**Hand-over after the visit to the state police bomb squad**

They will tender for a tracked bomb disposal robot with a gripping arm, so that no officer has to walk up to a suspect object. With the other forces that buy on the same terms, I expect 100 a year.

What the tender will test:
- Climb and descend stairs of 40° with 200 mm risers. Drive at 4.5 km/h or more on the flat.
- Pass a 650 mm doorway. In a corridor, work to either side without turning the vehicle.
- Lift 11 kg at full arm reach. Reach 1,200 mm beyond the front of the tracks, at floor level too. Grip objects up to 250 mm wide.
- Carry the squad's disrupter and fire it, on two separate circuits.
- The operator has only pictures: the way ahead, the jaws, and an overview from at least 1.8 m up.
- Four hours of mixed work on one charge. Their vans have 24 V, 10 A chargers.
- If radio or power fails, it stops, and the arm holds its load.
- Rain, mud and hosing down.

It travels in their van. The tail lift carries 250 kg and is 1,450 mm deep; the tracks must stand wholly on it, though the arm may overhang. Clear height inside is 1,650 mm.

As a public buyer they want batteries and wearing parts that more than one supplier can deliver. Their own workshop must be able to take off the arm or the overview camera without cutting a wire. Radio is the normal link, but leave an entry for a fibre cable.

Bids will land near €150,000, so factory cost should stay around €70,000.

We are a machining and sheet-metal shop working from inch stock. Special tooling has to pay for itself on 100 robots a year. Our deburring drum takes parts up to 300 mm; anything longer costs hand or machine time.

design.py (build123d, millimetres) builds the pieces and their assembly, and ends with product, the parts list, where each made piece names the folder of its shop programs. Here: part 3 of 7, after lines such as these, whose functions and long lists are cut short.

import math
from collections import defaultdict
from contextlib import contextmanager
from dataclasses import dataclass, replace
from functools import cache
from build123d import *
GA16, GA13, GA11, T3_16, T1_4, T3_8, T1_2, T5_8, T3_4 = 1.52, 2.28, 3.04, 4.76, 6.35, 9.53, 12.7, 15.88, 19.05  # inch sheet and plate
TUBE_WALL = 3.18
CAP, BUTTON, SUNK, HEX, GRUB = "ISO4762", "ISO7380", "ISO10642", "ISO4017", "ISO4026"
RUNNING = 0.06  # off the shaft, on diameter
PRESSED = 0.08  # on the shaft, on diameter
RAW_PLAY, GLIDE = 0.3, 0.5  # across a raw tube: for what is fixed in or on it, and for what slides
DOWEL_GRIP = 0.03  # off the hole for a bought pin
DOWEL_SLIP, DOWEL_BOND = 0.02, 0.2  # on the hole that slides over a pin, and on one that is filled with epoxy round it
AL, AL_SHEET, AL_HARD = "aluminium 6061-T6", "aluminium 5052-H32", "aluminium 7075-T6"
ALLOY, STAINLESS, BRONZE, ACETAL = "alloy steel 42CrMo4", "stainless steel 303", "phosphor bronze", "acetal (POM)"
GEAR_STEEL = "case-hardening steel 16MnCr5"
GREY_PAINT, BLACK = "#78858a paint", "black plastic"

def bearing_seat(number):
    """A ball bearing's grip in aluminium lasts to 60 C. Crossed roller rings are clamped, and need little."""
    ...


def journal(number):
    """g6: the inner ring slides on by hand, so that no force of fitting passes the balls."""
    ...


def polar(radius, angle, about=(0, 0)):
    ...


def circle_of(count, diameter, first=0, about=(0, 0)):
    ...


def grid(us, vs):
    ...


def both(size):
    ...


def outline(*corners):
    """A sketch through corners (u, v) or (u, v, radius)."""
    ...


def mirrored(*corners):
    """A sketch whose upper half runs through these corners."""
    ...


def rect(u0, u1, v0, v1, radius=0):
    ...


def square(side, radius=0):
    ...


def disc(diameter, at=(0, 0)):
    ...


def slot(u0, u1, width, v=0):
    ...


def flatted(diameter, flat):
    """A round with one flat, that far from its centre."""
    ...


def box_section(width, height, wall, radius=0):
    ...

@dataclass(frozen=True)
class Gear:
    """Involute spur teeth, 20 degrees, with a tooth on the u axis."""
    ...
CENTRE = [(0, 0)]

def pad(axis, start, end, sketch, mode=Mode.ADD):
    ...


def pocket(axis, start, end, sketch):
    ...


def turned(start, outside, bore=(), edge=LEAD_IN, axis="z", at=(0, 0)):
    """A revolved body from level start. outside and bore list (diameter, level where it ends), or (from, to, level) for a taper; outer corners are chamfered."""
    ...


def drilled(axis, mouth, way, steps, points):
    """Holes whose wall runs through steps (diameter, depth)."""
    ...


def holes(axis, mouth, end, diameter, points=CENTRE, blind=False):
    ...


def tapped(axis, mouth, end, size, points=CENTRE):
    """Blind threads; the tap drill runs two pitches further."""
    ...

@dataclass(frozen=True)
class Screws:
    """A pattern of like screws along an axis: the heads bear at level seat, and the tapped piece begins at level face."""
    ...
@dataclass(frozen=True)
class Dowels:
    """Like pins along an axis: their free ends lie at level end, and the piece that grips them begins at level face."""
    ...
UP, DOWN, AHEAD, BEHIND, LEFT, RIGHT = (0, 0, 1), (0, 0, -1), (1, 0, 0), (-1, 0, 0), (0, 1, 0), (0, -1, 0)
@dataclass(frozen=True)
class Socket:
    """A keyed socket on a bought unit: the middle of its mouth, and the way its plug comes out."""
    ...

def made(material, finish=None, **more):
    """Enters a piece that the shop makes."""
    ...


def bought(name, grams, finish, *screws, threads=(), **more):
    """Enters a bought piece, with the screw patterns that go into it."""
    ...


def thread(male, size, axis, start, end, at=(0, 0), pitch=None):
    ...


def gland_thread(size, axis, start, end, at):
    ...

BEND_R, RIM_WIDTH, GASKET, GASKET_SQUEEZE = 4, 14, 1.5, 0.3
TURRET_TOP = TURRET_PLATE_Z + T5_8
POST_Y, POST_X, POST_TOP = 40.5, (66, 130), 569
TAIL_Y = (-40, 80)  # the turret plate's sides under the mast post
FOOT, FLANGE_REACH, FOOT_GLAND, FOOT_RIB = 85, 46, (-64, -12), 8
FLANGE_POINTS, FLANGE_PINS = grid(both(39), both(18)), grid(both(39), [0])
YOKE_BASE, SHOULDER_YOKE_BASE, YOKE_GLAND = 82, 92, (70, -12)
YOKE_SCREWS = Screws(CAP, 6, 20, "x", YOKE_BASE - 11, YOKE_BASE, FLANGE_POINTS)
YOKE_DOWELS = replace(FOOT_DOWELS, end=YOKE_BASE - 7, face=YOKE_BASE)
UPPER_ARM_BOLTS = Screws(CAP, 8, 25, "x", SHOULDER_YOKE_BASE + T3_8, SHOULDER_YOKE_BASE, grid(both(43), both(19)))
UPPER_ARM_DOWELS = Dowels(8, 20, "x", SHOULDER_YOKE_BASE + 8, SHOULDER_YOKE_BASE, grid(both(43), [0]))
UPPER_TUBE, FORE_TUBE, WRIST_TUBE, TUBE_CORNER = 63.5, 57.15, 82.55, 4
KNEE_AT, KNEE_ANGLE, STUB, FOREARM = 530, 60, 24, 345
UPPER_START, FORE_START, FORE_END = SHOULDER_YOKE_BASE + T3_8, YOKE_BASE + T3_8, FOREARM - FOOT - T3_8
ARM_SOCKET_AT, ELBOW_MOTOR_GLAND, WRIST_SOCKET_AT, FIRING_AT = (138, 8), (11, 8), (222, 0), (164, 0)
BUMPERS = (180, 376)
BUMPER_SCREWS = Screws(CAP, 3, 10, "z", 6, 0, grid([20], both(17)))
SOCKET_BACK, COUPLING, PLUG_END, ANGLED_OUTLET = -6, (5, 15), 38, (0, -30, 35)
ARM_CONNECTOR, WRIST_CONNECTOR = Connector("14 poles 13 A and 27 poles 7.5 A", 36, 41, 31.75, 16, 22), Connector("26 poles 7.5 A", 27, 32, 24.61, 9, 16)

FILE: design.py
@bought(ARM_CONNECTOR.name("plug with right-angle backshell and swivelling conduit adapter"), 110, "#6d6f4a paint", threads=ARM_CONNECTOR.coupling(False))
def make_arm_plug():
    with BuildPart() as shell:
        ARM_CONNECTOR.angled_plug()
    return shell.part


@bought(WRIST_CONNECTOR.name("flange socket"), 32, "#6d6f4a paint", threads=WRIST_CONNECTOR.coupling(True))
def make_wrist_socket():
    with BuildPart() as socket:
        WRIST_CONNECTOR.socket()
    return socket.part


@bought(WRIST_CONNECTOR.name("plug with cable clamp"), 50, "#6d6f4a paint", threads=WRIST_CONNECTOR.coupling(False))
def make_wrist_plug():
    with BuildPart() as shell:
        WRIST_CONNECTOR.plug()
    return shell.part


FOREARM_BLANKS = Screws(GRUB, 4, 4, "y", -FORE_TUBE / 2 - 0.4, -FORE_TUBE / 2, [(108, 21), *grid([157], both(21))])  # they shut the threads for accessories
FIRING_SCREWS, FIRING_HOLE = Screws(BUTTON, 3, 12, "z", 8, 0, grid(both(24), both(18))), 13


@bought("firing terminal block for two circuits: four insulated binding posts on a sealed base 58 x 46, with an inner screen and its solder lug", 70, "#b3202a plastic")
def make_firing_terminals():
    """A disrupter's leads are clamped under its posts."""
    with BuildPart() as block:
        pad("z", 0, FIRING_SCREWS.seat, rect(-29, 29, -23, 23, 3))
        turned(SOCKET_BACK, [(FIRING_HOLE - 1, 1)])
        for at in grid(both(9.5), both(13)):
            turned(FIRING_SCREWS.seat - 1, [(12, 13), (6, 16), (11, 30)], edge=1, at=at)
        FIRING_SCREWS.clear()
    return block.part


@made(AL)
def make_upper_arm_flange():
    with BuildPart() as plate:
        pad("x", SHOULDER_YOKE_BASE, UPPER_START, rect(-52, 52, -32, 32, 2))
        UPPER_ARM_BOLTS.clear()
        UPPER_ARM_DOWELS.slip(T3_8)
    return plate.part


MITRE = UPPER_TUBE * math.tan(math.radians(KNEE_ANGLE / 2))


@made(AL)
def make_upper_arm_tube():
    half = UPPER_TUBE / 2
    with BuildPart() as tube:
        pad("x", UPPER_START, KNEE_AT + MITRE, box_section(UPPER_TUBE, UPPER_TUBE, TUBE_WALL))
        pocket("y", -half, half, outline((KNEE_AT - MITRE, -UPPER_TUBE), (KNEE_AT + MITRE, -UPPER_TUBE), (KNEE_AT + MITRE, UPPER_TUBE)))
        ARM_CONNECTOR.cut_out("z", -half, ARM_SOCKET_AT)
        holes("z", -half, 0, BUMPER_SCREWS.size, [(x + u, v) for x in BUMPERS for u, v in BUMPER_SCREWS.points])
    return tube.part


@made(AL, threads=[gland_thread(12, "y", -UPPER_TUBE / 2, TUBE_WALL - UPPER_TUBE / 2, ELBOW_MOTOR_GLAND)])
def make_knee_tube():
    with BuildPart() as tube:
        pad("x", -MITRE, STUB, box_section(UPPER_TUBE, UPPER_TUBE, TUBE_WALL))
        pocket("y", *both(UPPER_TUBE / 2), outline((-MITRE, -UPPER_TUBE), (MITRE, -UPPER_TUBE), (-MITRE, UPPER_TUBE)))
        holes("y", -UPPER_TUBE / 2, 0, 12, [ELBOW_MOTOR_GLAND])
    return tube.part


FLANGE_SCREWS = replace(YOKE_SCREWS, seat=YOKE_SCREWS.seat - YOKE_BASE, face=0, points=[(v, u) for u, v in FLANGE_POINTS])  # as a link's flange sees them
FLANGE_DOWELS = replace(YOKE_DOWELS, end=YOKE_DOWELS.end - YOKE_BASE, face=0, points=[(v, u) for u, v in FLANGE_PINS])


@made(AL)
def make_link_flange():
    """It is tapped and reamed after welding."""
    with BuildPart() as plate:
        pad("x", 0, T3_8, rect(*both(UPPER_TUBE / 2), *both(FLANGE_REACH), 2) - disc(44))
        FLANGE_SCREWS.tap(T3_8)
        FLANGE_DOWELS.grip(T3_8)
    return plate.part


@made(AL)
def make_wrist_flange():
    """Its holes are blind, stop short of the housing's seam, and are tapped and reamed after welding."""
    with BuildPart() as plate:
        pad("x", 0, T3_4, rect(*both(WRIST_TUBE / 2), *both(FLANGE_REACH), 2))
        FLANGE_SCREWS.tap()
        FLANGE_DOWELS.grip()
    return plate.part


BUMPER_HEIGHT = 26


@made(AL)
def make_bumper_bracket():
    with BuildPart() as bracket:
        pad("y", -30, 30, outline((-14, 0), (28, 0), (28, 6), (9, 6), (9, BUMPER_HEIGHT), (-9, BUMPER_HEIGHT), (-9, 6), (-14, 6)))
        BUMPER_SCREWS.clear()
    return bracket.part


@made(AL)
def make_forearm_tube():
    with BuildPart() as tube:
        pad("x", FORE_START, FORE_END, box_section(FORE_TUBE, FORE_TUBE, TUBE_WALL))
        WRIST_CONNECTOR.cut_out("y", FORE_TUBE / 2, WRIST_SOCKET_AT)
        holes("y", FORE_TUBE / 2, 0, FIRING_HOLE, [FIRING_AT])
        holes("y", FORE_TUBE / 2, 0, FIRING_SCREWS.size, [(FIRING_AT[0] + u, FIRING_AT[1] + v) for u, v in FIRING_SCREWS.points])
        FOREARM_BLANKS.tap(TUBE_WALL)
    return tube.part


# ---------------------------------------------------------------- wrist, extension and roll
WRIST_START, WRIST_END, WRIST_HALF = YOKE_BASE + T3_4, 440, WRIST_TUBE / 2
WRIST_BORE = WRIST_TUBE - 2 * T3_16
SLIDE, SLIDE_WALL, SLIDE_START, SLIDE_END, EXTENSION = 60, 2, 120, 441, 150
SLIDE_PLUG = SLIDE - 2 * SLIDE_WALL - RAW_PLAY
NOSE_FACE, ROLL_BEARINGS, PALM = 453, (405, 446), 463
MOUNT_START, SLIP_RING, CUP_START, SPINDLE_START, GRIP_MOTOR_FACE = 270, (302, 329), 330, 382, 452
EYE = 12  # half width of an actuator's eyes
EYE_SCREW = Screws(CAP, 6, 30, "z", EYE - 3, -EYE, CENTRE)
ACTUATOR_DEAD = 108  # what its eyes, gearbox, nut, rod guide and limit switches add to its stroke, between the pins
ACTUATOR_Z, ACTUATOR_Y, ROD_PIN = WRIST_HALF + T3_8 + EYE, 22, 447
EXTEND_PINS = (ROD_PIN - EXTENSION - ACTUATOR_DEAD, ROD_PIN)
BLOCK_X, BLOCK_DEPTH = 181, 62
BLOCK_SCREWS = Screws(CAP, 4, 10, "z", 5.5, 0, grid((-42, 0, 42), both(16)))
BLOCK_FACE_SCREWS = Screws(SUNK, 4, 16, "z", BLOCK_DEPTH + T1_4, BLOCK_DEPTH, grid(both(62), both(25)))
FRONT_GUIDE, WIPER, WIPER_GRIP = (WRIST_END - 27, WRIST_END - 5), 1.5, 0.2
FRONT_GUIDE_SCREWS = Screws(SUNK, 3, 12, "z", WRIST_HALF, WRIST_BORE / 2, grid([FRONT_GUIDE[0] + 8], both((SLIDE + WRIST_BORE) / 4)))
WIPER_SCREWS = Screws(BUTTON, 3, 8, "x", FRONT_GUIDE[1] + WIPER + GA16, FRONT_GUIDE[1], grid(both(32.5), both(32.5)))
# The slide's screws lie flush, to pass the wiper and the cable's loop.
REAR_GUIDE_SCREWS, MOUNT_SCREWS, ROLL_HOUSING_SCREWS = (Screws(SUNK, 3, length, "z", SLIDE / 2, SLIDE / 2 - SLIDE_WALL, grid(xs, both(y))) for length, xs, y in ((12, [SLIDE_START + 9], 12), (8, [MOUNT_START + 20], 12), (8, [420, 433], 16)))
CUP_SCREWS = Screws(SUNK, 3, 8, "z", 24.5, journal("61808") / 2, grid((388, 398), [0]))
CUP_SET_SCREW = Screws(GRUB, 4, 4, "z", 10, 0, [(294, 0)])
ROLL_KEY, ROLL_KEY_TOP, ROLL_KEYWAY_TOP = 4, 7.5, 7.8  # DIN 6885 key on a 12 mm shaft
ROLL_MOTOR_SCREWS = Screws(CAP, 4, 16, "x", MOUNT_START + 10, MOUNT_START, circle_of(4, 32, 45))
GRIP_MOTOR_SCREWS = Screws(SUNK, 3, 16, "x", PALM, GRIP_MOTOR_FACE, circle_of(4, 24, 45))
PALM_SCREWS = Screws(SUNK, 5, 16, "x", NOSE_FACE + 1.5, PALM, grid(both(27), both(10)))
CAMERA_PLATE_Y = -WRIST_HALF - T1_2
CAMERA_PLATE_SCREWS = Screws(SUNK, 4, 20, "y", CAMERA_PLATE_Y, -WRIST_HALF, grid((350, 405), [26]))
ARM_CAMERA_SCREWS = Screws(SUNK, 4, 20, "y", CAMERA_PLATE_Y, -WRIST_HALF, grid([348], (64, 81)))
LAMP_SCREWS = Screws(CAP, 4, 8, "z", 4, 0, grid([0], both(9)))
ARM_LAMP_AT, LAMP_AXIS = (372, 70), 24
# The roll and grip cable rolls in a loop on top of the slide, between an inlet on the housing and one in the slide
HOUSING_INLET, SLIDE_INLET, SLIDE_CABLE = (246, -21), (185, 20), 4.4
INLET_SLOT, INLET_LIP, INLET_NOSE, INLET_SLANT, INLET_RISE = (56, 9), 2.5, 6, 10, 2.6
DRAIN = 3.5  # at the low end of housing and slide


def inlet_slot():
    return slot(0, *INLET_SLOT)


INLET_BORE = Pos(0, 0, INLET_RISE) * Rot(0, INLET_SLANT, 0)


@made("PA12", BLACK)
def make_cable_inlet():
    """Its tongue is bonded into a slot with sealant. Its nose closes round the cable, and leads it through the wall at a slant."""
    length, width = INLET_SLOT
    with BuildPart() as inlet:
        pad("y", *both(width / 2 + INLET_LIP), outline((-INLET_NOSE, 0), (length + INLET_LIP, 0), (length + INLET_LIP, 2), (INLET_NOSE, 8, 10), (-INLET_NOSE, 8, 1)))
        pad("z", -SLIDE_WALL, 0, slot(RAW_PLAY / 2, length - RAW_PLAY / 2, width - RAW_PLAY))
        pocket("y", *both(SLIDE_CABLE / 2 + 0.5), outline((INLET_NOSE, -SLIDE_WALL), (length - 8, -SLIDE_WALL), (INLET_NOSE, 5)))
        with Locations(INLET_BORE):
            holes("x", *both(2 * INLET_NOSE), SLIDE_CABLE)
    return inlet.part


@made(AL)
def make_wrist_housing():
    with BuildPart() as tube:
        pad("x", WRIST_START, WRIST_END, box_section(WRIST_TUBE, WRIST_TUBE, T3_16))
        holes("y", *both(WRIST_HALF), BLOCK_SCREWS.size, [(BLOCK_X + u, v) for u, v in BLOCK_SCREWS.points])
        pocket("z", 0, WRIST_HALF, Pos(*HOUSING_INLET) * inlet_slot())
        holes("z", -WRIST_HALF, 0, DRAIN, [(FRONT_GUIDE[0] - DRAIN, 0)])
        CAMERA_PLATE_SCREWS.tap(T3_16)
        FRONT_GUIDE_SCREWS.clear()
        FRONT_GUIDE_SCREWS.opposite.clear()
    return tube.part

@made(AL)
def make_slide_tube():
    with BuildPart() as tube:
        pad("x", SLIDE_START, SLIDE_END, box_section(SLIDE, SLIDE, SLIDE_WALL, TUBE_CORNER))
        pocket("z", 0, SLIDE / 2, Pos(*SLIDE_INLET) * inlet_slot())
        holes("z", -SLIDE / 2, 0, DRAIN, [(ROLL_BEARINGS[0] - DRAIN, 0)])
        for screws in (REAR_GUIDE_SCREWS, MOUNT_SCREWS, ROLL_HOUSING_SCREWS):
            screws.clear()
            screws.opposite.clear()
    return tube.part


@made(ACETAL, BLACK)
def make_front_guide():
    with BuildPart() as guide:
        pad("x", *FRONT_GUIDE, square(WRIST_BORE - RAW_PLAY, 1) - square(SLIDE + GLIDE, TUBE_CORNER))
        for screws in (FRONT_GUIDE_SCREWS, FRONT_GUIDE_SCREWS.opposite, WIPER_SCREWS):
            screws.tap()
    return guide.part


@made("rubber NBR", "black rubber")
def make_slide_wiper():
    """Shuts the housing's mouth, and wipes the slide before it enters the guide."""
    with BuildPart() as sheet:
        pad("x", FRONT_GUIDE[1], FRONT_GUIDE[1] + WIPER, square(WRIST_BORE) - square(SLIDE - 2 * WIPER_GRIP, TUBE_CORNER - WIPER_GRIP))
        WIPER_SCREWS.clear()
    return sheet.part


@made(AL_SHEET)
def make_wiper_retainer():
    with BuildPart() as sheet:
        pad("x", FRONT_GUIDE[1] + WIPER, WIPER_SCREWS.seat, square(WRIST_BORE - GLIDE, 1) - square(SLIDE + 3, TUBE_CORNER + 4))
        WIPER_SCREWS.clear()
    return sheet.part


@made(ACETAL, BLACK)
def make_rear_guide():
    with BuildPart() as guide:
        pad("x", SLIDE_START - 16, SLIDE_START, square(WRIST_BORE - GLIDE, 2))
        pad("x", SLIDE_START, SLIDE_START + 18, square(SLIDE_PLUG, 3))
        holes("x", SLIDE_START - 16, SLIDE_START + 18, 28)
        REAR_GUIDE_SCREWS.tap()
        REAR_GUIDE_SCREWS.opposite.tap()
    return guide.part


@made(AL)
def make_roll_housing():
    """Only the lug for the actuator stands up, so that the arm camera sees the jaws over the whole stroke."""
    top, nose = ACTUATOR_Z - EYE, WRIST_BORE / 2
    lug = [(ACTUATOR_Y + 10, nose, 4), (ACTUATOR_Y + 10, top, 2), (ACTUATOR_Y - 10, top, 2), (ACTUATOR_Y - 10, nose, 4)]
    with BuildPart() as block:
        pad("x", ROLL_BEARINGS[0], SLIDE_END, square(SLIDE_PLUG, 3))
        pad("x", SLIDE_END, NOSE_FACE, outline((-WRIST_HALF, -WRIST_HALF, 2), (WRIST_HALF, -WRIST_HALF, 2), (WRIST_HALF, nose, 2), *lug, (-WRIST_HALF, nose, 2)))
        holes("x", ROLL_BEARINGS[0], NOSE_FACE, 46)
        for level in ROLL_BEARINGS:
            holes("x", level, level + 7, bearing_seat("61808"))
        tapped("z", top, top - 11, 6, [(EXTEND_PINS[1], ACTUATOR_Y)])
        ROLL_HOUSING_SCREWS.tap()
        ROLL_HOUSING_SCREWS.opposite.tap()
    return block.part


@made(STAINLESS)
def make_roll_spindle():
    with BuildPart() as spindle:
        turned(SPINDLE_START, [(journal("61808"), NOSE_FACE), (43.5, PALM_SCREWS.seat), (72, PALM)], [(32.4, GRIP_MOTOR_FACE), (14, PALM)], axis="x")
        GRIP_MOTOR_SCREWS.clear()
        PALM_SCREWS.clear()
        CUP_SCREWS.tap(5)
        CUP_SCREWS.opposite.tap(5)
    return spindle.part


@made(AL_HARD)
def make_roll_coupling():
    with BuildPart() as cup:
        turned(MOUNT_START + 16, [(20, CUP_START), (49, ROLL_BEARINGS[0] - 1.5), (43.5, ROLL_BEARINGS[0])], [(12, CUP_START + 5), (36, SPINDLE_START - 0.5), (40 + RUNNING, ROLL_BEARINGS[0])], axis="x")
        holes("x", CUP_START, CUP_START + 5, 6.6, [(14, 0)])
        pocket("x", MOUNT_START, CUP_START + 5, rect(0, ROLL_KEYWAY_TOP, *both(ROLL_KEY / 2)))
        CUP_SET_SCREW.tap(-10)
        replace(CUP_SCREWS, face=18).clear()
        replace(CUP_SCREWS, face=18).opposite.clear()
    return cup.part


@made(AL)
def make_roll_motor_mount():
    half = SLIDE_PLUG / 2
    with BuildPart() as block:
        pad("x", MOUNT_START, SLIP_RING[1], rect(-half, 17, -half, half, 3))
        holes("x", SLIP_RING[1], ROLL_MOTOR_SCREWS.seat, 42.1)
        holes("x", MOUNT_START, ROLL_MOTOR_SCREWS.seat, 22)
        holes("z", half, 0, 5.5, CUP_SET_SCREW.points)
        ROLL_MOTOR_SCREWS.clear()
        MOUNT_SCREWS.tap()
        MOUNT_SCREWS.opposite.tap()
    return block.part


ROLL_DRIVE = "sealed planetary gear motor 24 V 30 W, IP65, 400:1, 25 Nm, 42 x 126, with spring-applied brake 24 V 3 W, tacho and absolute angle sensor on the output"
ROLL_MOTOR_END, ROLL_BRAKE = MOUNT_START - 110, 16
ROLL_LEAD_Y, ROLL_LEAD_AT = -2, (ROLL_MOTOR_END - ROLL_BRAKE + 5, 19)
GRIP_DRIVE, GRIP_MOTOR_END = "sealed spindle gear motor 24 V 60 W, IP65, 100:1, 32 x 96, with 6 Nm slip clutch, thrust bearing, M10 lead screw and boots over its tags", GRIP_MOTOR_FACE - 96
ROLL_SLIP_RING = "sealed through-bore slip ring 2 x 5 A, IP65, 20 x 42 x 27"


@bought(ROLL_DRIVE, 820, "black paint", ROLL_MOTOR_SCREWS)
def make_roll_motor():
    with BuildPart() as motor:
        turned(ROLL_MOTOR_END, [(36, MOUNT_START - 56), (42, MOUNT_START), (22 - RUNNING, MOUNT_START + 3)], [(0, MOUNT_START - 16), (12.1, MOUNT_START + 3)], axis="x")
        ROLL_MOTOR_SCREWS.tap()
    return motor.part


@bought(ROLL_DRIVE, 60, "zinc steel")
def make_roll_brake():
    with BuildPart() as brake:
        turned(ROLL_MOTOR_END - ROLL_BRAKE, [(28, ROLL_MOTOR_END)], axis="x")
        pad("y", ROLL_LEAD_Y - 8, ROLL_LEAD_Y, Pos(*ROLL_LEAD_AT) * rect(-4, 4, -12, 4, 2))
    return brake.part


@bought(ROLL_DRIVE, 40, "steel")
def make_roll_motor_shaft():
    with BuildPart() as shaft:
        turned(MOUNT_START - 15.9, [(12 - 0.02, MOUNT_START + 36)], axis="x")
        pad("x", MOUNT_START + 15, MOUNT_START + 35, rect(0, ROLL_KEY_TOP, *both(ROLL_KEY / 2 - 0.01)))
    return shaft.part


@bought(ROLL_SLIP_RING, 60, BLACK)
def make_roll_slip_ring():
    with BuildPart() as stator:
        turned(SLIP_RING[0], [(42, SLIP_RING[1])], [(34.2, SLIP_RING[1])], axis="x")
    return stator.part


@bought(ROLL_SLIP_RING, 30, "brass")
def make_roll_slip_ring_rotor():
    with BuildPart() as rotor:
        turned(SLIP_RING[0], [(34, SLIP_RING[1])], [(20.1, SLIP_RING[1])], axis="x")
    return rotor.part


@bought(GRIP_DRIVE, 430, "black paint", GRIP_MOTOR_SCREWS)
def make_grip_motor():
    with BuildPart() as motor:
        turned(GRIP_MOTOR_END, [(30, GRIP_MOTOR_FACE - 48), (32, GRIP_MOTOR_FACE)], [(0, GRIP_MOTOR_FACE - 14), (10.1, GRIP_MOTOR_FACE)], axis="x")
        GRIP_MOTOR_SCREWS.tap()
    return motor.part


LEAD_SCREW_END = 517


@bought(GRIP_DRIVE, 45, "steel", threads=[thread(True, 10, "x", PALM, LEAD_SCREW_END)])
def make_grip_screw():
    with BuildPart() as screw:
        turned(GRIP_MOTOR_FACE - 13.9, [(10, LEAD_SCREW_END)], axis="x")
    return screw.part


@made(AL)
def make_accessory_block():
    """Seat for a disrupter or other tool; z points away from the wrist."""
    with BuildPart() as block:
        pad("z", 0, BLOCK_DEPTH, rect(-69, 69, -33, 33, 2))
        pocket("z", BLOCK_SCREWS.seat, BLOCK_DEPTH, rect(-57, 57, -29, 29, 10))
        holes("y", -33, 33, 28, [(-14, 42)])
        pocket("y", -33, 33, slot(-45, 20, 7, 14))
        BLOCK_SCREWS.clear()
        BLOCK_FACE_SCREWS.tap()
    return block.part


@made(AL, "#1c2026 paint")
def make_accessory_face():
    with BuildPart() as plate:
        pad("z", BLOCK_DEPTH, BLOCK_DEPTH + T1_4, rect(-69, 69, -33, 33, 2) - slot(-34, 44, 19, -3))
        holes("z", BLOCK_DEPTH, BLOCK_DEPTH + T1_4, 13, grid((-35, 35), [19]))
        holes("z", BLOCK_DEPTH, BLOCK_DEPTH + T1_4, 6.6, grid([-51], (-14, 0, 14)))
        BLOCK_FACE_SCREWS.clear()
    return plate.part


@made(AL)
def make_plain_accessory_face():
    with BuildPart() as plate:
        pad("z", BLOCK_DEPTH, BLOCK_DEPTH + T1_4, rect(-69, 69, -33, 33, 2) - disc(34, (-24, -9)))
        holes("z", BLOCK_DEPTH, BLOCK_DEPTH + T1_4, 9, grid([58], (-14, 0, 14)))
        holes("z", BLOCK_DEPTH, BLOCK_DEPTH + T1_4, 4.5, [(8, 9)])
        BLOCK_FACE_SCREWS.clear()
    return plate.part


CAMERA_PLATE_STEP = 7


def camera_plate_margin():
    return outline((315, -45), (445, -45), (445, -22), (335, -22, 2), (335, 95), (315, 95))


@made(AL)
def make_camera_plate():
    with BuildPart() as plate:
        pad("y", CAMERA_PLATE_Y, -WRIST_HALF, outline((322, -38, 2), (438, -38, 2), (438, 40, 2), (382, 40, 7), (382, 88, 4), (322, 88, 4)))
        pocket("y", CAMERA_PLATE_Y, CAMERA_PLATE_Y + CAMERA_PLATE_STEP, camera_plate_margin())
        holes("y", CAMERA_PLATE_Y, -WRIST_HALF, 4, [(ARM_LAMP_AT[0] + u, ARM_LAMP_AT[1] + v) for u, v in LAMP_SCREWS.points])
        CAMERA_PLATE_SCREWS.clear()
        ARM_CAMERA_SCREWS.clear()
    return plate.part


ARM_CAMERA_BACK, ARM_CAMERA_AXIS = 336, (-WRIST_HALF + 21, 78)
ARM_CAMERA_SOCKET = Socket("M8 4", (ARM_CAMERA_BACK - 1, *ARM_CAMERA_AXIS), BEHIND, UP, RIGHT)


@bought("sealed colour zoom camera 12 V 3 W, 42 x 44 x 84", 230, "aluminium", ARM_CAMERA_SCREWS)
def make_arm_camera():
    with BuildPart() as camera:
        pad("x", ARM_CAMERA_BACK, ARM_CAMERA_BACK + 84, Pos(*ARM_CAMERA_AXIS) * rect(-21, 21, -22, 22, 3))
        holes("x", ARM_CAMERA_BACK + 84, ARM_CAMERA_BACK + 78, 26, [ARM_CAMERA_AXIS])
        ARM_CAMERA_SCREWS.tap()
        ARM_CAMERA_SOCKET.draw()
    return camera.part


LAMP_BACK, LAMP_FRONT = 12, 74


@bought("sealed LED spot lamp 12 V 5 W, 46 x 62, with foot", 150, "aluminium")
def make_lamp():
    with BuildPart() as lamp:
        turned(LAMP_BACK, [(44, LAMP_FRONT - 14), (46, LAMP_FRONT)], [(0, LAMP_FRONT - 14), (10, 36, LAMP_FRONT - 3), (38, LAMP_FRONT)], 1.5, "x", (0, LAMP_AXIS))
        pad("z", 0, 4, rect(-7, 40, -15, 15, 3))
        LAMP_SCREWS.clear()
    return lamp.part


# An actuator lies along x from its fixed eye; the eyes' pins are along z and the motor points to -y.
ACTUATOR_MOTOR_AT, ACTUATOR_MOTOR_END, GEARBOX_END = (30, 9), -76, 47
ACTUATOR_SOCKET = Socket("M8 6", (30, 17, 11), LEFT, UP, BEHIND)


def actuator_case(case, length, socket=ACTUATOR_SOCKET, other_hand=False):
    pad("z", *both(EYE), slot(-8, 20, 16))
    pad("z", 0.5 - EYE, EYE + 8, rect(13, GEARBOX_END, -17, 15, 4))
    turned(ACTUATOR_MOTOR_END, [(34, ACTUATOR_MOTOR_END + 5), (40, -17)], edge=1.5, axis="y", at=ACTUATOR_MOTOR_AT)
    turned(GEARBOX_END, [(22, length - 12)], [(14.1, length - 12)], 0, "x")
    if other_hand:
        mirror(case.part, Plane.XZ, mode=Mode.REPLACE)
    EYE_SCREW.clear(3)
    socket.draw()


def actuator_rod(length, screw=EYE_SCREW):
    turned(GEARBOX_END + 3, [(14, length - 6)], axis="x")
    pad("z", *both(EYE), slot(length - 11, length + 8, 16))
    replace(screw, points=[(length, 0)]).clear(EYE - screw.seat)


EXTEND_DRIVE = f"linear actuator 24 V 25 W, 12 mm lead screw, stroke {EXTENSION}, {EXTENSION + ACTUATOR_DEAD} between pins, 400 N, 15 mm/s, with limit switches, tacho and potentiometer"


@bought(EXTEND_DRIVE, 620, "#3a3d42 paint")
def make_extension_actuator():
    with BuildPart() as case:
        actuator_case(case, EXTEND_PINS[1] - EXTEND_PINS[0])
    return case.part


@bought(EXTEND_DRIVE, 130, "chrome")
def make_extension_rod():
    with BuildPart() as rod:
        actuator_rod(EXTEND_PINS[1] - EXTEND_PINS[0])
    return rod.part


@made(AL)
def make_actuator_lug():
    with BuildPart() as lug:
        pad("z", -EYE - T3_8, -EYE, square(25, 2) - disc(6))
    return lug.part


# ---------------------------------------------------------------- gripper
PALM_HALF, PALM_FRONT, PALM_WIDTH = 22, 525, 59
DRIVE_PIVOT, STAGGER, LINK, LINK_WIDTH = (494, 28), (-22, 22), 125, 18
IDLE_PIVOT = (DRIVE_PIVOT[0] + STAGGER[0], DRIVE_PIVOT[1] + STAGGER[1])
JAW_SHUT, JAW_ANGLE, JAW_OPEN = -8, 2, 84
GRIP_PINION, GRIP_FACE, RACK_TEETH = Gear(1.5, 18), 31, range(-4, 2)
RACK_PITCH, RACK_PITCH_LINE = math.pi * GRIP_PINION.module, DRIVE_PIVOT[1] - GRIP_PINION.radius
RACK_ENDS, RACK_ROOT = ((RACK_TEETH[0] - 0.4) * RACK_PITCH, (RACK_TEETH[-1] + 0.4) * RACK_PITCH), RACK_PITCH_LINE - 1.25 * GRIP_PINION.module
NUT_SEAT, NUT_FLANGE, NUT_SHOULDER = 15, 18, RACK_ENDS[1] - 3  # the threaded bush in the rack
RACK_ROOM, RACK_ROOM_CORNER = (PALM + 4, PALM_FRONT - 4), 6
RACK_WAY, RACK_WAY_PLAY = 14, 0.1  # a greased way in the palm and one in its lid guide the rack by its tongues
RACK_TONGUE, RACK_TONGUE_Z, RACK_WAY_Z = (-20, 2), 19.5, 19.7
GRIP_JOURNAL = 14
LINK_SQUARE, SQUARE_PLAY = 10, 0.1  # a drive link's seat on its pinion, where the link's screw clamps it
LINK_Z, PIN_END, JAW_PAD = PALM_HALF + 0.3, PALM_HALF + T1_4, 3
JAW_FACE = JAW_PAD - DRIVE_PIVOT[1] - LINK * math.sin(math.radians(JAW_SHUT))
PALM_LID_SCREWS = Screws(SUNK, 4, 16, "z", PALM_HALF, PALM_HALF - T1_4, [*grid([516], both(30)), *grid([498], both(52))])
LINK_SCREW = Screws(BUTTON, 6, 12, "z", LINK_Z + T1_4 + 1.6, PIN_END, CENTRE)


def palm_blank(bottom, top):
    pad("z", bottom, top, rect(PALM, PALM_FRONT, *both(PALM_WIDTH), 2))
    holes("z", bottom, top, GRIP_JOURNAL, grid(DRIVE_PIVOT[:1], both(DRIVE_PIVOT[1])))
    holes("z", bottom, top, 12, grid(IDLE_PIVOT[:1], both(IDLE_PIVOT[1])))


def rack_way(side):
    pocket("z", side * (PALM_HALF - T1_4), side * RACK_WAY_Z, rect(*RACK_ROOM, *both(RACK_WAY / 2), RACK_ROOM_CORNER))


@made(AL)
def make_palm():
    with BuildPart() as body:
        palm_blank(-PALM_HALF, PALM_HALF - T1_4)
        pocket("z", *both(PALM_HALF - T1_4), rect(*RACK_ROOM, -18, 18, RACK_ROOM_CORNER) + [disc(31, (DRIVE_PIVOT[0], y)) for y in both(DRIVE_PIVOT[1])])
        rack_way(-1)
        holes("x", PALM, RACK_ROOM[0], 11)
        PALM_SCREWS.tap()
        PALM_LID_SCREWS.tap()
    return body.part


@made(AL)
def make_palm_lid():
    with BuildPart() as plate:
        palm_blank(PALM_HALF - T1_4, PALM_HALF)
        rack_way(1)
        PALM_LID_SCREWS.clear()
    return plate.part


@made(GEAR_STEEL, "blackened steel")
def make_rack_nut():
    """Its hardened teeth bear the screw's whole pull of 4.1 kN on one side, as when one finger meets the work first; its tongues then take the moment, so the screw only pulls."""
    lean, root, tip = math.tan(math.radians(20)), RACK_ROOT - RACK_PITCH_LINE, GRIP_PINION.module
    half = RACK_PITCH / 4 - GRIP_PINION.backlash / 2
    teeth = [(k * RACK_PITCH + side * (half - rise * lean), RACK_PITCH_LINE + rise) for k in RACK_TEETH for side, rise in ((-1, root), (-1, tip), (1, tip), (1, root))]
    start, end = RACK_ENDS
    with BuildPart() as nut:
        pad("z", *both(GRIP_FACE / 2), mirrored((start, RACK_ROOT), *teeth, (end, RACK_ROOT)))
        pad("z", *both(RACK_TONGUE_Z), rect(*RACK_TONGUE, *both((RACK_WAY - RACK_WAY_PLAY) / 2), 1))
        holes("x", start, end, NUT_SEAT)
        holes("x", end, NUT_SHOULDER, NUT_FLANGE + 0.5)
    return nut.part


@made(BRONZE, threads=[thread(False, 10, "x", *RACK_ENDS)])
def make_rack_bush():
    """The lead screw runs in it, greased, and grips against its flange. Its thread is chased once it is pressed in."""
    start, end = RACK_ENDS
    with BuildPart() as bush:
        turned(start, [(NUT_SEAT + PRESSED / 2, NUT_SHOULDER), (NUT_FLANGE, end)], axis="x")
        holes("x", start, end, 10)
    return bush.part


@made(GEAR_STEEL, "blackened steel")
def make_grip_pinion():
    with BuildPart() as shaft:
        turned(-LINK_Z, [(GRIP_JOURNAL - RUNNING, LINK_Z)], edge=0)
        pad("z", *both(GRIP_FACE / 2), GRIP_PINION.sketch())
        pad("z", *both(PIN_END), square(LINK_SQUARE - SQUARE_PLAY, 1))
        LINK_SCREW.tap()
        LINK_SCREW.opposite.tap()
    return shaft.part


@made(STAINLESS)
def make_link_pin():
    with BuildPart() as pin:
        turned(-PIN_END, [(9.5 - RUNNING, -LINK_Z), (12 - RUNNING, LINK_Z), (9.5 - RUNNING, PIN_END)], edge=0.3)
        LINK_SCREW.tap()
        LINK_SCREW.opposite.tap()
    return pin.part


def link_blank():
    pad("z", 0, T1_4, slot(-LINK_WIDTH / 2, LINK + LINK_WIDTH / 2, LINK_WIDTH) - disc(9.5, (LINK, 0)))


@made(AL_HARD)
def make_drive_link():
    with BuildPart() as link:
        link_blank()
        pocket("z", 0, T1_4, square(LINK_SQUARE))
    return link.part


@made(AL_HARD)
def make_idle_link():
    with BuildPart() as link:
        link_blank()
        holes("z", 0, T1_4, 9.5)
    return link.part


FINGER_TIP, BLADE_HALF, RIB_HALF, RIB_BACK, RIB_GROOVES = 98, 16, 8, 18, range(65, 95, 7)


@made(AL)
def make_finger():
    """About its inner pin, y outward. The vee holds pipes and balls, and the ribbed back pushes and prises."""
    f = JAW_FACE
    with BuildPart() as finger:
        pad("z", *both(PALM_HALF), outline((-4, f, 3), (22, f), (42, f + 14, 8), (62, f), (FINGER_TIP, f), (FINGER_TIP, f + 9, 3), (66, f + 13, 12), (42, f + 27, 8), (22, f + 18, 10), (-16, 33, 6), (-32, 33, 6), (-32, 18, 6)))
        for side in both(1):
            pocket("z", side * BLADE_HALF, side * PALM_HALF, rect(14, FINGER_TIP, f, 40))
        pad("z", *both(RIB_HALF), outline((60, f + 7), (FINGER_TIP, f + 4), (FINGER_TIP, f + RIB_BACK, 2), (57.4, f + RIB_BACK, 8), (52, f + RIB_BACK + 3.1)) - [disc(9, (x, f + RIB_BACK + 3.9)) for x in RIB_GROOVES])
        holes("z", *both(PALM_HALF), 12, [(0, 0), STAGGER])
    return finger.part


@made("rubber NBR", "black rubber")
def make_jaw_pad():
    with BuildPart() as strip:
        pad("y", JAW_FACE - JAW_PAD, JAW_FACE, rect(63, FINGER_TIP, *both(BLADE_HALF), 2))
    return strip.part


# ================================================================ mast bracket, in the hull's coordinates
MAST_X, MAST_Y = -17, 175
BEAM_Y, WEB_X, PLATFORM_Z, BEAM_TOP, PLATFORM_OUT = POST_Y + T1_2, 48, 487, 566, 215
PLATFORM_TOP = PLATFORM_Z + T3_4
MAST_FOOT = PLATFORM_TOP + T1_2
BEAM_SCREWS = Screws(CAP, 8, 20, "y", POST_Y + 2, BEAM_Y, grid((84, 118), (524, 552)))
MAST_SCREWS = Screws(CAP, 8, 30, "z", PLATFORM_Z, PLATFORM_TOP, grid((-53, 28), (88, 198)))
KNOB_AT = (184, 503)
LATCH_SCREWS = Screws(CAP, 5, 12, "z", MAST_FOOT + 4, MAST_FOOT, grid((-36, 34), [112]))


@made(AL)
def make_mast_post():
    back, front = POST_X
    with BuildPart() as plate:
        pad("y", POST_Y, BEAM_Y, outline((back, TURRET_TOP), (front, TURRET_TOP), (front, 502, 7), (172, 502, 2), (front + 5, POST_TOP, 3), (back, POST_TOP, 2)))
        BEAM_SCREWS.clear(2)
    return plate.part


GUSSETS, GUSSET_TOP = (POST_X[0] + 4, POST_X[1] - 4 - T3_8), 494


@made(AL)
def make_post_gusset():
    """Two of them brace the post toward the mast."""
    toe = TAIL_Y[1] - 4
    with BuildPart() as plate:
        pad("x", 0, T3_8, outline((BEAM_Y, TURRET_TOP), (toe, TURRET_TOP), (toe, TURRET_TOP + 8), (BEAM_Y + 8, GUSSET_TOP), (BEAM_Y, GUSSET_TOP)))
    return plate.part


@made(AL)
def make_mast_beam():
    with BuildPart() as plate:
        pad("y", BEAM_Y, BEAM_Y + T3_8, rect(WEB_X + T1_2, 215, 500, BEAM_TOP))
        BEAM_SCREWS.tap(T3_8)
    return plate.part


@made(AL)
def make_mast_web():
    with BuildPart() as plate:
        pad("x", WEB_X, WEB_X + T1_2, outline((BEAM_Y, PLATFORM_Z), (PLATFORM_OUT, PLATFORM_Z), (PLATFORM_OUT, PLATFORM_TOP), (BEAM_Y + 40, BEAM_TOP, 5), (BEAM_Y, BEAM_TOP)))
        holes("x", WEB_X, WEB_X + T1_2, 8, [KNOB_AT])
    return plate.part


@bought("ball knob DIN 319, 40, with M8 stud", 50, "#8a5a36 plastic", threads=[thread(True, 8, "z", 0, -12)])
def make_ball_knob():
    """The mast bracket is held by it while it is bolted on."""
    with BuildPart() as knob:
        turned(-12, [(8, 0), (20, 6)])
        with Locations((0, 0, 20.5)):
            Sphere(20)
    return knob.part


@made(AL)
def make_mast_platform():
    with BuildPart() as plate:
        pad("z", PLATFORM_Z, PLATFORM_TOP, outline((WEB_X, BEAM_Y), (WEB_X, PLATFORM_OUT), (-68, PLATFORM_OUT, 3), (-68, BEAM_Y, 3)) - disc(56, (MAST_X, 130)))
        MAST_SCREWS.clear()
    return plate.part


@made(AL)
def make_mast_base():
    with BuildPart() as plate:
        pad("z", PLATFORM_TOP, MAST_FOOT, rect(-68, WEB_X - 2, 62, PLATFORM_OUT + 4, 3))
        holes("z", PLATFORM_TOP, MAST_FOOT, 13, [(MAST_X, MAST_Y - 20)])  # drain
        MAST_SCREWS.tap(T1_2)
        LATCH_SCREWS.tap(T1_2)
    return plate.part


@made(AL)
def make_latch_guard():
    with BuildPart() as plate:
        pad("y", 68, 68 + T1_4, outline((-32, MAST_FOOT), (42, MAST_FOOT), (42, 602, 2), (20, 602, 2)))
    return plate.part


@bought("accessory toggle clamp, upright, 1.5 kN, shut", 380, "zinc steel")
def make_toggle_clamp():
    with BuildPart() as clamp:  # it holds a carried tool; its lever and links are drawn shut as one piece, without joints
        pad("z", MAST_FOOT, LATCH_SCREWS.seat, rect(-43, 41, 98, 126, 3))
        for y in (100, 120):
            pad("y", y, y + 4, outline((-26, LATCH_SCREWS.seat), (26, LATCH_SCREWS.seat), (26, 644, 8), (-8, 644, 8), (-20, 590)) - rect(0, 14, 556, 602, 6))
        pad("y", 96, 128, [disc(12, point) for point in ((14, 630), (-4, 618), (-8, 575))])
        pad("y", 106, 118, outline((10, 630, 4), (-46, 624, 6), (-66, 598), (-52, 598), (-40, 610, 4), (10, 612, 4)))
        LATCH_SCREWS.clear()
    return clamp.part


@bought("accessory toggle clamp, upright, 1.5 kN, shut", 20, "#c8202a plastic")
def make_toggle_grip():
    with BuildPart() as grip:
        pad("y", 101, 123, outline((-70, 598, 4), (-80, 558, 6), (-56, 556, 6), (-46, 598, 4)))
    return grip.part


# ================================================================ mast and head, about the mast's axis
COLUMN, STAGE_2, STAGE_3, SHOE_PIN = 50.8, 38.1, 25.4, 5
COLUMN_TOP, STAGE_2_FOOT, STAGE_2_TOP, STAGE_3_FOOT = 984, 536, 1008, 570
SHROUD_TOP, HOOD_Z, HOOD_TOP = 650, 1020, 1158
SHROUD, SHROUD_SHIFT, HOOD, HOOD_SHIFT = (101.6, 76.2), 6, (88.9, 63.5), 15
COLLAR_Z, COLLAR_TOP = 994, 1018
STRAP_OUT = HOOD[1] / 2 + T3_8
STRAP_IN = STRAP_OUT - T1_4
LOWER_STROKE, UPPER_STROKE = 356, 254
LOWER_PINS, UPPER_PINS = LOWER_STROKE + ACTUATOR_DEAD, UPPER_STROKE + ACTUATOR_DEAD
LOWER_ROD_SCREW = replace(EYE_SCREW, seat=EYE)  # it ends inside its strap, past which the hood slides
LOWER_PIN, UPPER_PIN = SHROUD_TOP + T3_8 + 12.5, 1044
CAP_Z = HOOD_TOP + T3_8
BRACKET_Z, BRACKET_TOP, HEAD_Z, HEAD_TOP = CAP_Z + T3_8, 1302, 1312, 1424
COLUMN_GUIDE_SCREWS = Screws(SUNK, 3, 8, "x", COLUMN / 2 + 4.9, COLUMN / 2, [(0, COLUMN_TOP - 9)])
COLLAR_SCREWS = Screws(SUNK, 3, 8, "x", STAGE_2 / 2 + 4.9, STAGE_2 / 2, grid(both(8), [STAGE_2_TOP - 7]))
STRAP_SCREWS = Screws(SUNK, 5, 16, "y", STRAP_OUT, STRAP_IN, grid(both(8), [1006]))
CAP_SCREWS = Screws(BUTTON, 5, 16, "z", BRACKET_Z, CAP_Z, grid((HOOD_SHIFT - 33, HOOD_SHIFT + 33), both(29)))
BRACKET_SCREWS = Screws(SUNK, 5, 20, "z", CAP_Z, BRACKET_Z, grid(both(15), both(13)))
POST_SCREWS = Screws(SUNK, 4, 16, "z", BRACKET_TOP + 8, BRACKET_TOP, circle_of(4, 35, 45))
PAN_GEAR, PAN_PINION, PAN_GEAR_Z = Gear(1, 40), Gear(1, 18), 1331
PAN_MOTOR_X, PAN_MOTOR_Z, POST_END = -PAN_GEAR.radius - PAN_PINION.radius, 1351, 1349
HEAD_X, HEAD_RIGHT, HEAD_WALL, HEAD_LEFT, TILT_AT = 50, -38, -24, 28, (10, 1388)
TILT_SWING, TILT_STOP_R, TILT_PIN = 180, 26, 4  # a pin in the head runs between two in the camera's wall
TILT_STOP = Dowels(TILT_PIN, 16, "y", HEAD_RIGHT - 6, HEAD_RIGHT, [polar(TILT_STOP_R, -90, TILT_AT)])
PAN_SEAT, TILT_SEAT = bearing_seat("6804"), bearing_seat("6801")
HEAD_COVER_SCREWS = Screws(BUTTON, 3, 8, "y", HEAD_LEFT + GA13, HEAD_LEFT, grid(both(HEAD_X - 12), (HEAD_Z + 8, HEAD_TOP - 4)))
PAN_MOTOR_SCREWS = Screws(BUTTON, 3, 8, "x", -HEAD_X, 4 - HEAD_X, grid(both(9), [PAN_MOTOR_Z + 10]))
PAN_FLAT = 9  # the length of the flat on the post, and its distance from the axis
PAN_GEAR_SCREW = Screws(GRUB, 4, 6, "y", 15, 0, [(0, PAN_GEAR_Z + 13)])
TILT_MOTOR_SCREWS = Screws(CAP, 3, 30, "y", HEAD_WALL + 24, HEAD_WALL, grid((TILT_AT[0] - 12, TILT_AT[0] + 28), (TILT_AT[1] - 12, TILT_AT[1] + 12)))


def mast_tube(side, bottom, top):
    pad("z", bottom, top, box_section(side, side, TUBE_WALL, TUBE_CORNER))


@made(AL)
def make_mast_column():
    with BuildPart() as tube:
        mast_tube(COLUMN, MAST_FOOT, COLUMN_TOP)
        holes("x", *both(COLUMN / 2), COLUMN_GUIDE_SCREWS.size, COLUMN_GUIDE_SCREWS.points)
    return tube.part


@made(AL)
def make_middle_stage():
    with BuildPart() as tube:
        mast_tube(STAGE_2, STAGE_2_FOOT, STAGE_2_TOP)
        holes("x", *both(STAGE_2 / 2), COLLAR_SCREWS.size, COLLAR_SCREWS.points)
        holes("x", *both(STAGE_2 / 2), SHOE_PIN - DOWEL_GRIP, [(0, STAGE_2_FOOT + 9)])
    return tube.part


@made(AL)
def make_top_stage():
    with BuildPart() as tube:
        mast_tube(STAGE_3, STAGE_3_FOOT, HOOD_TOP)
        holes("x", *both(STAGE_3 / 2), SHOE_PIN - DOWEL_GRIP, [(0, STAGE_3_FOOT + 9)])
    return tube.part


def stage_shoe(stage, outer):
    """Plugs a stage's foot, and glides in the tube round it."""
    pad("z", -14, 0, square(outer - 2 * TUBE_WALL - GLIDE, 2))
    pad("z", 0, 18, square(stage - 2 * TUBE_WALL - RAW_PLAY, 2))
    holes("x", *both(stage / 2), SHOE_PIN + DOWEL_SLIP, [(0, 9)])


@made(ACETAL, BLACK)
def make_middle_shoe():
    with BuildPart() as shoe:
        stage_shoe(STAGE_2, COLUMN)
    return shoe.part


@made(ACETAL, BLACK)
def make_top_shoe():
    with BuildPart() as shoe:
        stage_shoe(STAGE_3, STAGE_2)
    return shoe.part


@made(ACETAL, "#b9bcbf plastic")
def make_column_guide():
    with BuildPart() as guide:
        pad("z", COLUMN_TOP - 18, COLUMN_TOP + 8, rect(*both(COLUMN_GUIDE_SCREWS.seat), *both(COLUMN / 2), 2) - square(STAGE_2 + GLIDE, TUBE_CORNER))
        pocket("z", COLUMN_TOP - 18, COLUMN_TOP, rect(*both((COLUMN + RAW_PLAY) / 2), *both(COLUMN)))
        COLUMN_GUIDE_SCREWS.clear()
        COLUMN_GUIDE_SCREWS.opposite.clear()
    return guide.part


@made(ACETAL, "#b9bcbf plastic")
def make_mast_collar():
    with BuildPart() as collar:
        pad("z", COLLAR_Z, COLLAR_TOP, rect(*both(COLLAR_SCREWS.seat), *both(STRAP_IN), 2) - square(STAGE_3 + GLIDE, TUBE_CORNER))
        pocket("z", COLLAR_Z, STAGE_2_TOP, square(STAGE_2 + RAW_PLAY, 3))
        for screws in (COLLAR_SCREWS, COLLAR_SCREWS.opposite):
            screws.clear()
        for screws in (STRAP_SCREWS, STRAP_SCREWS.opposite):
            screws.tap()
    return collar.part


def lift_strap(pin):
    pad("y", STRAP_IN, STRAP_OUT, rect(-17, 17, min(pin - 12, COLLAR_Z), max(pin + 12, COLLAR_TOP), 3) - disc(6, (0, pin)))
    STRAP_SCREWS.clear()


@made(AL)
def make_short_strap():
    with BuildPart() as strap:
        lift_strap(LOWER_PIN + LOWER_PINS)
    return strap.part


@made(AL)
def make_long_strap():
    with BuildPart() as strap:
        lift_strap(UPPER_PIN - UPPER_PINS)
    return strap.part


LIFT_DRIVE = "linear actuator 24 V 25 W, 12 mm lead screw, stroke {}, {} between pins, 200 N, 10 mm/s, with limit switches"
LOWER_LIFT, UPPER_LIFT = LIFT_DRIVE.format(LOWER_STROKE, LOWER_PINS), LIFT_DRIVE.format(UPPER_STROKE, UPPER_PINS)
LOWER_LIFT_SOCKET = Socket("M8 6", (30, 0, EYE + 10), UP, LEFT, BEHIND)


@bought(UPPER_LIFT, 720, "#3a3d42 paint")
def make_upper_lift_actuator():
    with BuildPart() as case:
        actuator_case(case, UPPER_PINS)
    return case.part


@bought(UPPER_LIFT, 220, "chrome")
def make_lift_rod():
    with BuildPart() as rod:
        actuator_rod(UPPER_PINS)
    return rod.part


@bought(LOWER_LIFT, 840, "aluminium")
def make_lower_lift_actuator():
    with BuildPart() as case:
        actuator_case(case, LOWER_PINS, LOWER_LIFT_SOCKET, other_hand=True)
    return case.part


@bought(LOWER_LIFT, 280, "chrome")
def make_lower_lift_rod():
    with BuildPart() as rod:
        actuator_rod(LOWER_PINS, LOWER_ROD_SCREW)
    return rod.part


@made(AL)
def make_mast_shroud():
    with BuildPart() as tube:
        pad("z", MAST_FOOT, SHROUD_TOP, Pos(SHROUD_SHIFT, 0) * box_section(*SHROUD, TUBE_WALL))
    return tube.part


@made(AL)
def make_shroud_cap():
    with BuildPart() as plate:
        pad("z", SHROUD_TOP, SHROUD_TOP + T3_8, Pos(SHROUD_SHIFT, 0) * rect(-56, 56, -43, 43, 3) - square(COLUMN + RAW_PLAY, TUBE_CORNER))
    return plate.part


OUTRIGGER_TOP = 958


@made(AL)
def make_cable_outrigger():
    """The head's cable hangs from it in a loop, clear of the shroud."""
    with BuildPart() as plate:
        pad("z", OUTRIGGER_TOP - T1_4, OUTRIGGER_TOP, outline((COLUMN / 2, -20), (48, -20, 8), (72, 40, 8), (58, 54, 4), (45, 40, 4), (45, 0, 4), (COLUMN / 2, 0)))
    return plate.part


@made(AL)
def make_mast_hood():
    with BuildPart() as tube:
        pad("z", HOOD_Z, HOOD_TOP, Pos(HOOD_SHIFT, 0) * box_section(*HOOD, TUBE_WALL))
    return tube.part


def hood_plate(level):
    pad("z", level, level + T3_8, Pos(HOOD_SHIFT, 0) * rect(-50, 54, -37, 37, 3))


@made(AL)
def make_hood_flange():
    with BuildPart() as plate:
        hood_plate(HOOD_TOP)
        CAP_SCREWS.tap(T3_8)
    return plate.part


@made(AL)
def make_hood_cap():
    with BuildPart() as plate:
        hood_plate(CAP_Z)
        CAP_SCREWS.clear()
        BRACKET_SCREWS.clear()
    return plate.part

@made(AL)
def make_pan_bracket():
    with BuildPart() as bracket:
        pad("z", BRACKET_Z, BRACKET_TOP, rect(-25, 25, -23, 23))
        pocket("y", -23, 14, rect(-25, 25, BRACKET_Z + 26, BRACKET_TOP - 24))
        holes("z", BRACKET_TOP, BRACKET_TOP - 24, 16)
        BRACKET_SCREWS.tap()
        POST_SCREWS.tap()
    return bracket.part


@made(STAINLESS)
def make_pan_post():
    with BuildPart() as post:
        turned(BRACKET_TOP - 4, [(16 - RUNNING, BRACKET_TOP), (47, POST_SCREWS.seat), (23.5, HEAD_Z), (journal("6804"), POST_END)], [(12.5, POST_END)])
        pocket("z", POST_END - PAN_FLAT, POST_END, rect(-6, 6, PAN_FLAT, 11))
        POST_SCREWS.clear()
    return post.part


@made("brass C360")
def make_pan_gear():
    with BuildPart() as gear:
        turned(HEAD_Z + 14, [(23.5, PAN_GEAR_Z + 1), (30, POST_END)], [(20 + RUNNING / 2, POST_END)])
        pad("z", PAN_GEAR_Z, PAN_GEAR_Z + 8, PAN_GEAR.sketch() - disc(22))
        PAN_GEAR_SCREW.tap(-15)
    return gear.part


@made(STAINLESS)
def make_pan_pinion():
    with BuildPart() as gear:
        pad("z", PAN_GEAR_Z, PAN_GEAR_Z + 9, PAN_PINION.sketch() - square(5 + RUNNING))
    return gear.part


PAN_DRIVE = "gear motor 24 V 6 W, 500:1, 1.5 Nm, square shaft end, with tacho and 3-turn absolute angle sensor on the output"
TILT_DRIVE = "self-locking worm gear motor 24 V 6 W, 1500:1, 3 Nm, hollow shaft 10, with tacho and absolute angle sensor on the output"
PAN_SLIP_RING = "capsule slip ring 18 x 2 A, 12.4 x 26, with flying leads on both sides"
PAN_MOTOR_SOCKET = Socket("JST GH 6", (PAN_MOTOR_X + 10, 10, PAN_MOTOR_Z + 49), (1, 1, 0), UP)
TILT_MOTOR_SOCKET = Socket("JST GH 6", (TILT_AT[0] + 22, 1, TILT_AT[1] - 32), LEFT, UP)


@bought(PAN_DRIVE, 170, "steel", PAN_MOTOR_SCREWS)
def make_pan_motor():
    with BuildPart() as motor:
        pad("z", PAN_MOTOR_Z, PAN_MOTOR_Z + 22, rect(4 - HEAD_X, PAN_MOTOR_X + 14, -14, 14, 3))
        turned(PAN_MOTOR_Z + 22, [(24, PAN_MOTOR_Z + 55)], at=(PAN_MOTOR_X, 0))
        holes("z", PAN_MOTOR_Z, PAN_MOTOR_Z + 10, 8.1, [(PAN_MOTOR_X, 0)])
        PAN_MOTOR_SCREWS.tap()
        PAN_MOTOR_SOCKET.draw()
    return motor.part


@bought(PAN_DRIVE, 10, "steel")
def make_pan_motor_shaft():
    with BuildPart() as shaft:
        turned(PAN_GEAR_Z + 9, [(8, PAN_MOTOR_Z + 9.9)], edge=0)
        pad("z", PAN_GEAR_Z, PAN_GEAR_Z + 9, square(5))
    return shaft.part


@bought(PAN_SLIP_RING, 10, BLACK)
def make_pan_slip_ring():
    with BuildPart() as stator:
        turned(POST_END - 24, [(12.4, POST_END), (18, POST_END + 2)], [(0, POST_END - 12), (7.1, POST_END + 2)], 0.3)
    return stator.part


@bought(PAN_SLIP_RING, 4, "brass")
def make_pan_slip_ring_rotor():
    """Its tab is bonded to the pan gear motor, which takes it round."""
    with BuildPart() as rotor:
        turned(POST_END - 11.9, [(7, POST_END + 6)], edge=0.3)
        pad("z", POST_END + 3, POST_END + 5, rect(PAN_MOTOR_X + 14, 0, -3, 3))
        pad("z", POST_END + 3, POST_END + 12, rect(PAN_MOTOR_X + 14, PAN_MOTOR_X + 15.5, -6, 6))
    return rotor.part


def head_outline():
    return outline((-HEAD_X, HEAD_Z), (HEAD_X, HEAD_Z), (HEAD_X, HEAD_TOP, 6), (-HEAD_X, HEAD_TOP, 6))


@made(AL)
def make_head_housing():
    with BuildPart() as housing:
        pad("y", HEAD_RIGHT, HEAD_LEFT, head_outline())
        pocket("y", HEAD_WALL, HEAD_LEFT, rect(4 - HEAD_X, HEAD_X - 4, HEAD_Z + 17, HEAD_TOP - 8, 8))
        drilled("z", HEAD_Z, 1, [(PAN_SEAT, 0), (PAN_SEAT, 14), (27, 14), (27, 17)], CENTRE)
        drilled("y", HEAD_RIGHT, 1, [(TILT_SEAT, 0), (TILT_SEAT, 10), (17, 10), (17, 14)], [TILT_AT])
        HEAD_COVER_SCREWS.tap()
        TILT_MOTOR_SCREWS.tap()
        PAN_MOTOR_SCREWS.clear()
        TILT_STOP.grip()
    return housing.part


@made(AL_SHEET)
def make_head_cover():
    with BuildPart() as sheet:
        pad("y", HEAD_LEFT, HEAD_LEFT + GA13, head_outline())
        HEAD_COVER_SCREWS.clear()
    return sheet.part


@bought(TILT_DRIVE, 190, "steel")
def make_tilt_motor():
    x, z = TILT_AT
    with BuildPart() as motor:
        pad("y", HEAD_WALL, TILT_MOTOR_SCREWS.seat, rect(x - 17, x + 33, z - 17, z + 17, 3) - disc(14.1, TILT_AT))
        turned(z - 49, [(22, z - 17)], edge=0, at=(x + 22, HEAD_WALL + 12))
        TILT_MOTOR_SCREWS.clear()
        TILT_MOTOR_SOCKET.draw()
    return motor.part


# The camera looks along x; y is the tilt axis, with its levels as in the head.
CAMERA_IN, CAMERA_OUT, CAMERA_LENGTH, CAMERA_HALF = HEAD_RIGHT - 8, HEAD_RIGHT - 68, 62, 32
TILT_SHAFT_END = TILT_MOTOR_SCREWS.seat + 1
CAMERA_SCREWS = Screws(SUNK, 4, 10, "y", CAMERA_IN - 4, CAMERA_IN, circle_of(4, 28, 45))
LENS_AT = (CAMERA_IN - 35, 0)
ZOOM_SCREWS = Screws(BUTTON, 3, 8, "z", -CAMERA_HALF, 4 - CAMERA_HALF, grid(both(20), LENS_AT[:1]))
CAMERA_COVER_SCREWS = Screws(BUTTON, 3, 8, "y", CAMERA_OUT - GA13, CAMERA_OUT, grid(both(CAMERA_LENGTH - 4), both(CAMERA_HALF - 4)))
HEAD_LAMP_X, CAMERA_GLAND = -10, (-43, CAMERA_IN - 18)
TILT_PIN_ANGLE = 2 * math.degrees(math.asin(TILT_PIN / 2 / TILT_STOP_R))
CAMERA_STOPS = Dowels(TILT_PIN, 10, "y", CAMERA_IN + 6, CAMERA_IN, [polar(TILT_STOP_R, angle) for angle in (TILT_PIN_ANGLE, -TILT_SWING - TILT_PIN_ANGLE)])


@bought(TILT_DRIVE, 20, "brass")
def make_tilt_worm_wheel():
    with BuildPart() as sleeve:
        pad("y", HEAD_WALL, TILT_SHAFT_END, disc(14) - flatted(10, 4.53))
    return sleeve.part


@made(STAINLESS)
def make_tilt_shaft():
    with BuildPart() as shaft:
        turned(CAMERA_IN, [(40, HEAD_RIGHT - 1.5), (14.5, HEAD_RIGHT), (journal("6801"), HEAD_WALL), (10 - RUNNING / 2, TILT_SHAFT_END)], [(6.2, TILT_SHAFT_END)], 0.3, "y")
        pocket("y", HEAD_WALL, TILT_SHAFT_END, rect(4.5, 6, -4, 4))
        CAMERA_SCREWS.tap(6.5)
    return shaft.part


@made(AL)
def make_camera_housing():
    with BuildPart() as housing:
        pad("y", CAMERA_OUT, CAMERA_IN, rect(*both(CAMERA_LENGTH), *both(CAMERA_HALF), 3))
        pocket("y", CAMERA_OUT, CAMERA_SCREWS.seat, rect(*both(CAMERA_LENGTH - 6), *both(CAMERA_HALF - 4), 10))
        drilled("x", CAMERA_LENGTH, -1, [(42.2, 0), (42.2, 3), (36, 3), (36, 6)], [LENS_AT])
        holes("z", CAMERA_HALF, 0, 12, [CAMERA_GLAND])
        holes("y", CAMERA_IN, CAMERA_SCREWS.seat, 15)
        holes("z", CAMERA_HALF, CAMERA_HALF - 4, 4, [(HEAD_LAMP_X + u, LENS_AT[0] + v) for u, v in LAMP_SCREWS.points])
        CAMERA_SCREWS.clear()
        ZOOM_SCREWS.clear()
        CAMERA_STOPS.grip(CAMERA_IN - CAMERA_SCREWS.seat)
        CAMERA_COVER_SCREWS.tap()
    return housing.part


@made(AL_SHEET)
def make_camera_cover():
    with BuildPart() as sheet:
        pad("y", CAMERA_OUT - GA13, CAMERA_OUT, rect(*both(CAMERA_LENGTH), *both(CAMERA_HALF), 3))
        CAMERA_COVER_SCREWS.clear()
    return sheet.part


ZOOM_BACK = -26
ZOOM_SOCKET = Socket("JST GH 4", (ZOOM_BACK - 1, LENS_AT[0] - 12, -12), BEHIND, LEFT)


@bought("colour block camera 12 V 3 W, 18x optical and 12x digital zoom, 48 x 54 x 80", 230, BLACK, ZOOM_SCREWS)
def make_zoom_camera():
    with BuildPart() as camera:
        pad("x", ZOOM_BACK, 40, Pos(*LENS_AT) * rect(-24, 24, 4 - CAMERA_HALF, 26, 2))
        turned(40, [(40, 54)], [(0, 51), (32, 54)], 0, "x", LENS_AT)
        ZOOM_SCREWS.tap()
        ZOOM_SOCKET.draw()
    return camera.part


@bought("window glass 42 x 2", 7, "clear", material="glass")
def make_camera_window():
    with BuildPart() as glass:
        pad("x", CAMERA_LENGTH - 3, CAMERA_LENGTH - 1, disc(42, LENS_AT))
    return glass.part


# ================================================================ radio box and antennas
RADIO_BACK, RADIO_FRONT, RADIO_Y, RADIO_Z, RADIO_TOP = -490, -412, 100, 332, 543
RADIO_RIM = RADIO_BACK + GASKET - GASKET_SQUEEZE
RADIO_PATH = [(RADIO_RIM, -RADIO_Y), (RADIO_FRONT, -RADIO_Y), (RADIO_FRONT, RADIO_Y), (RADIO_RIM, RADIO_Y)]
RADIO_INSIDE, RADIO_ARM = RADIO_Y - GA11, (76.2, 38.1)
LID_OUT = RADIO_BACK - GA11
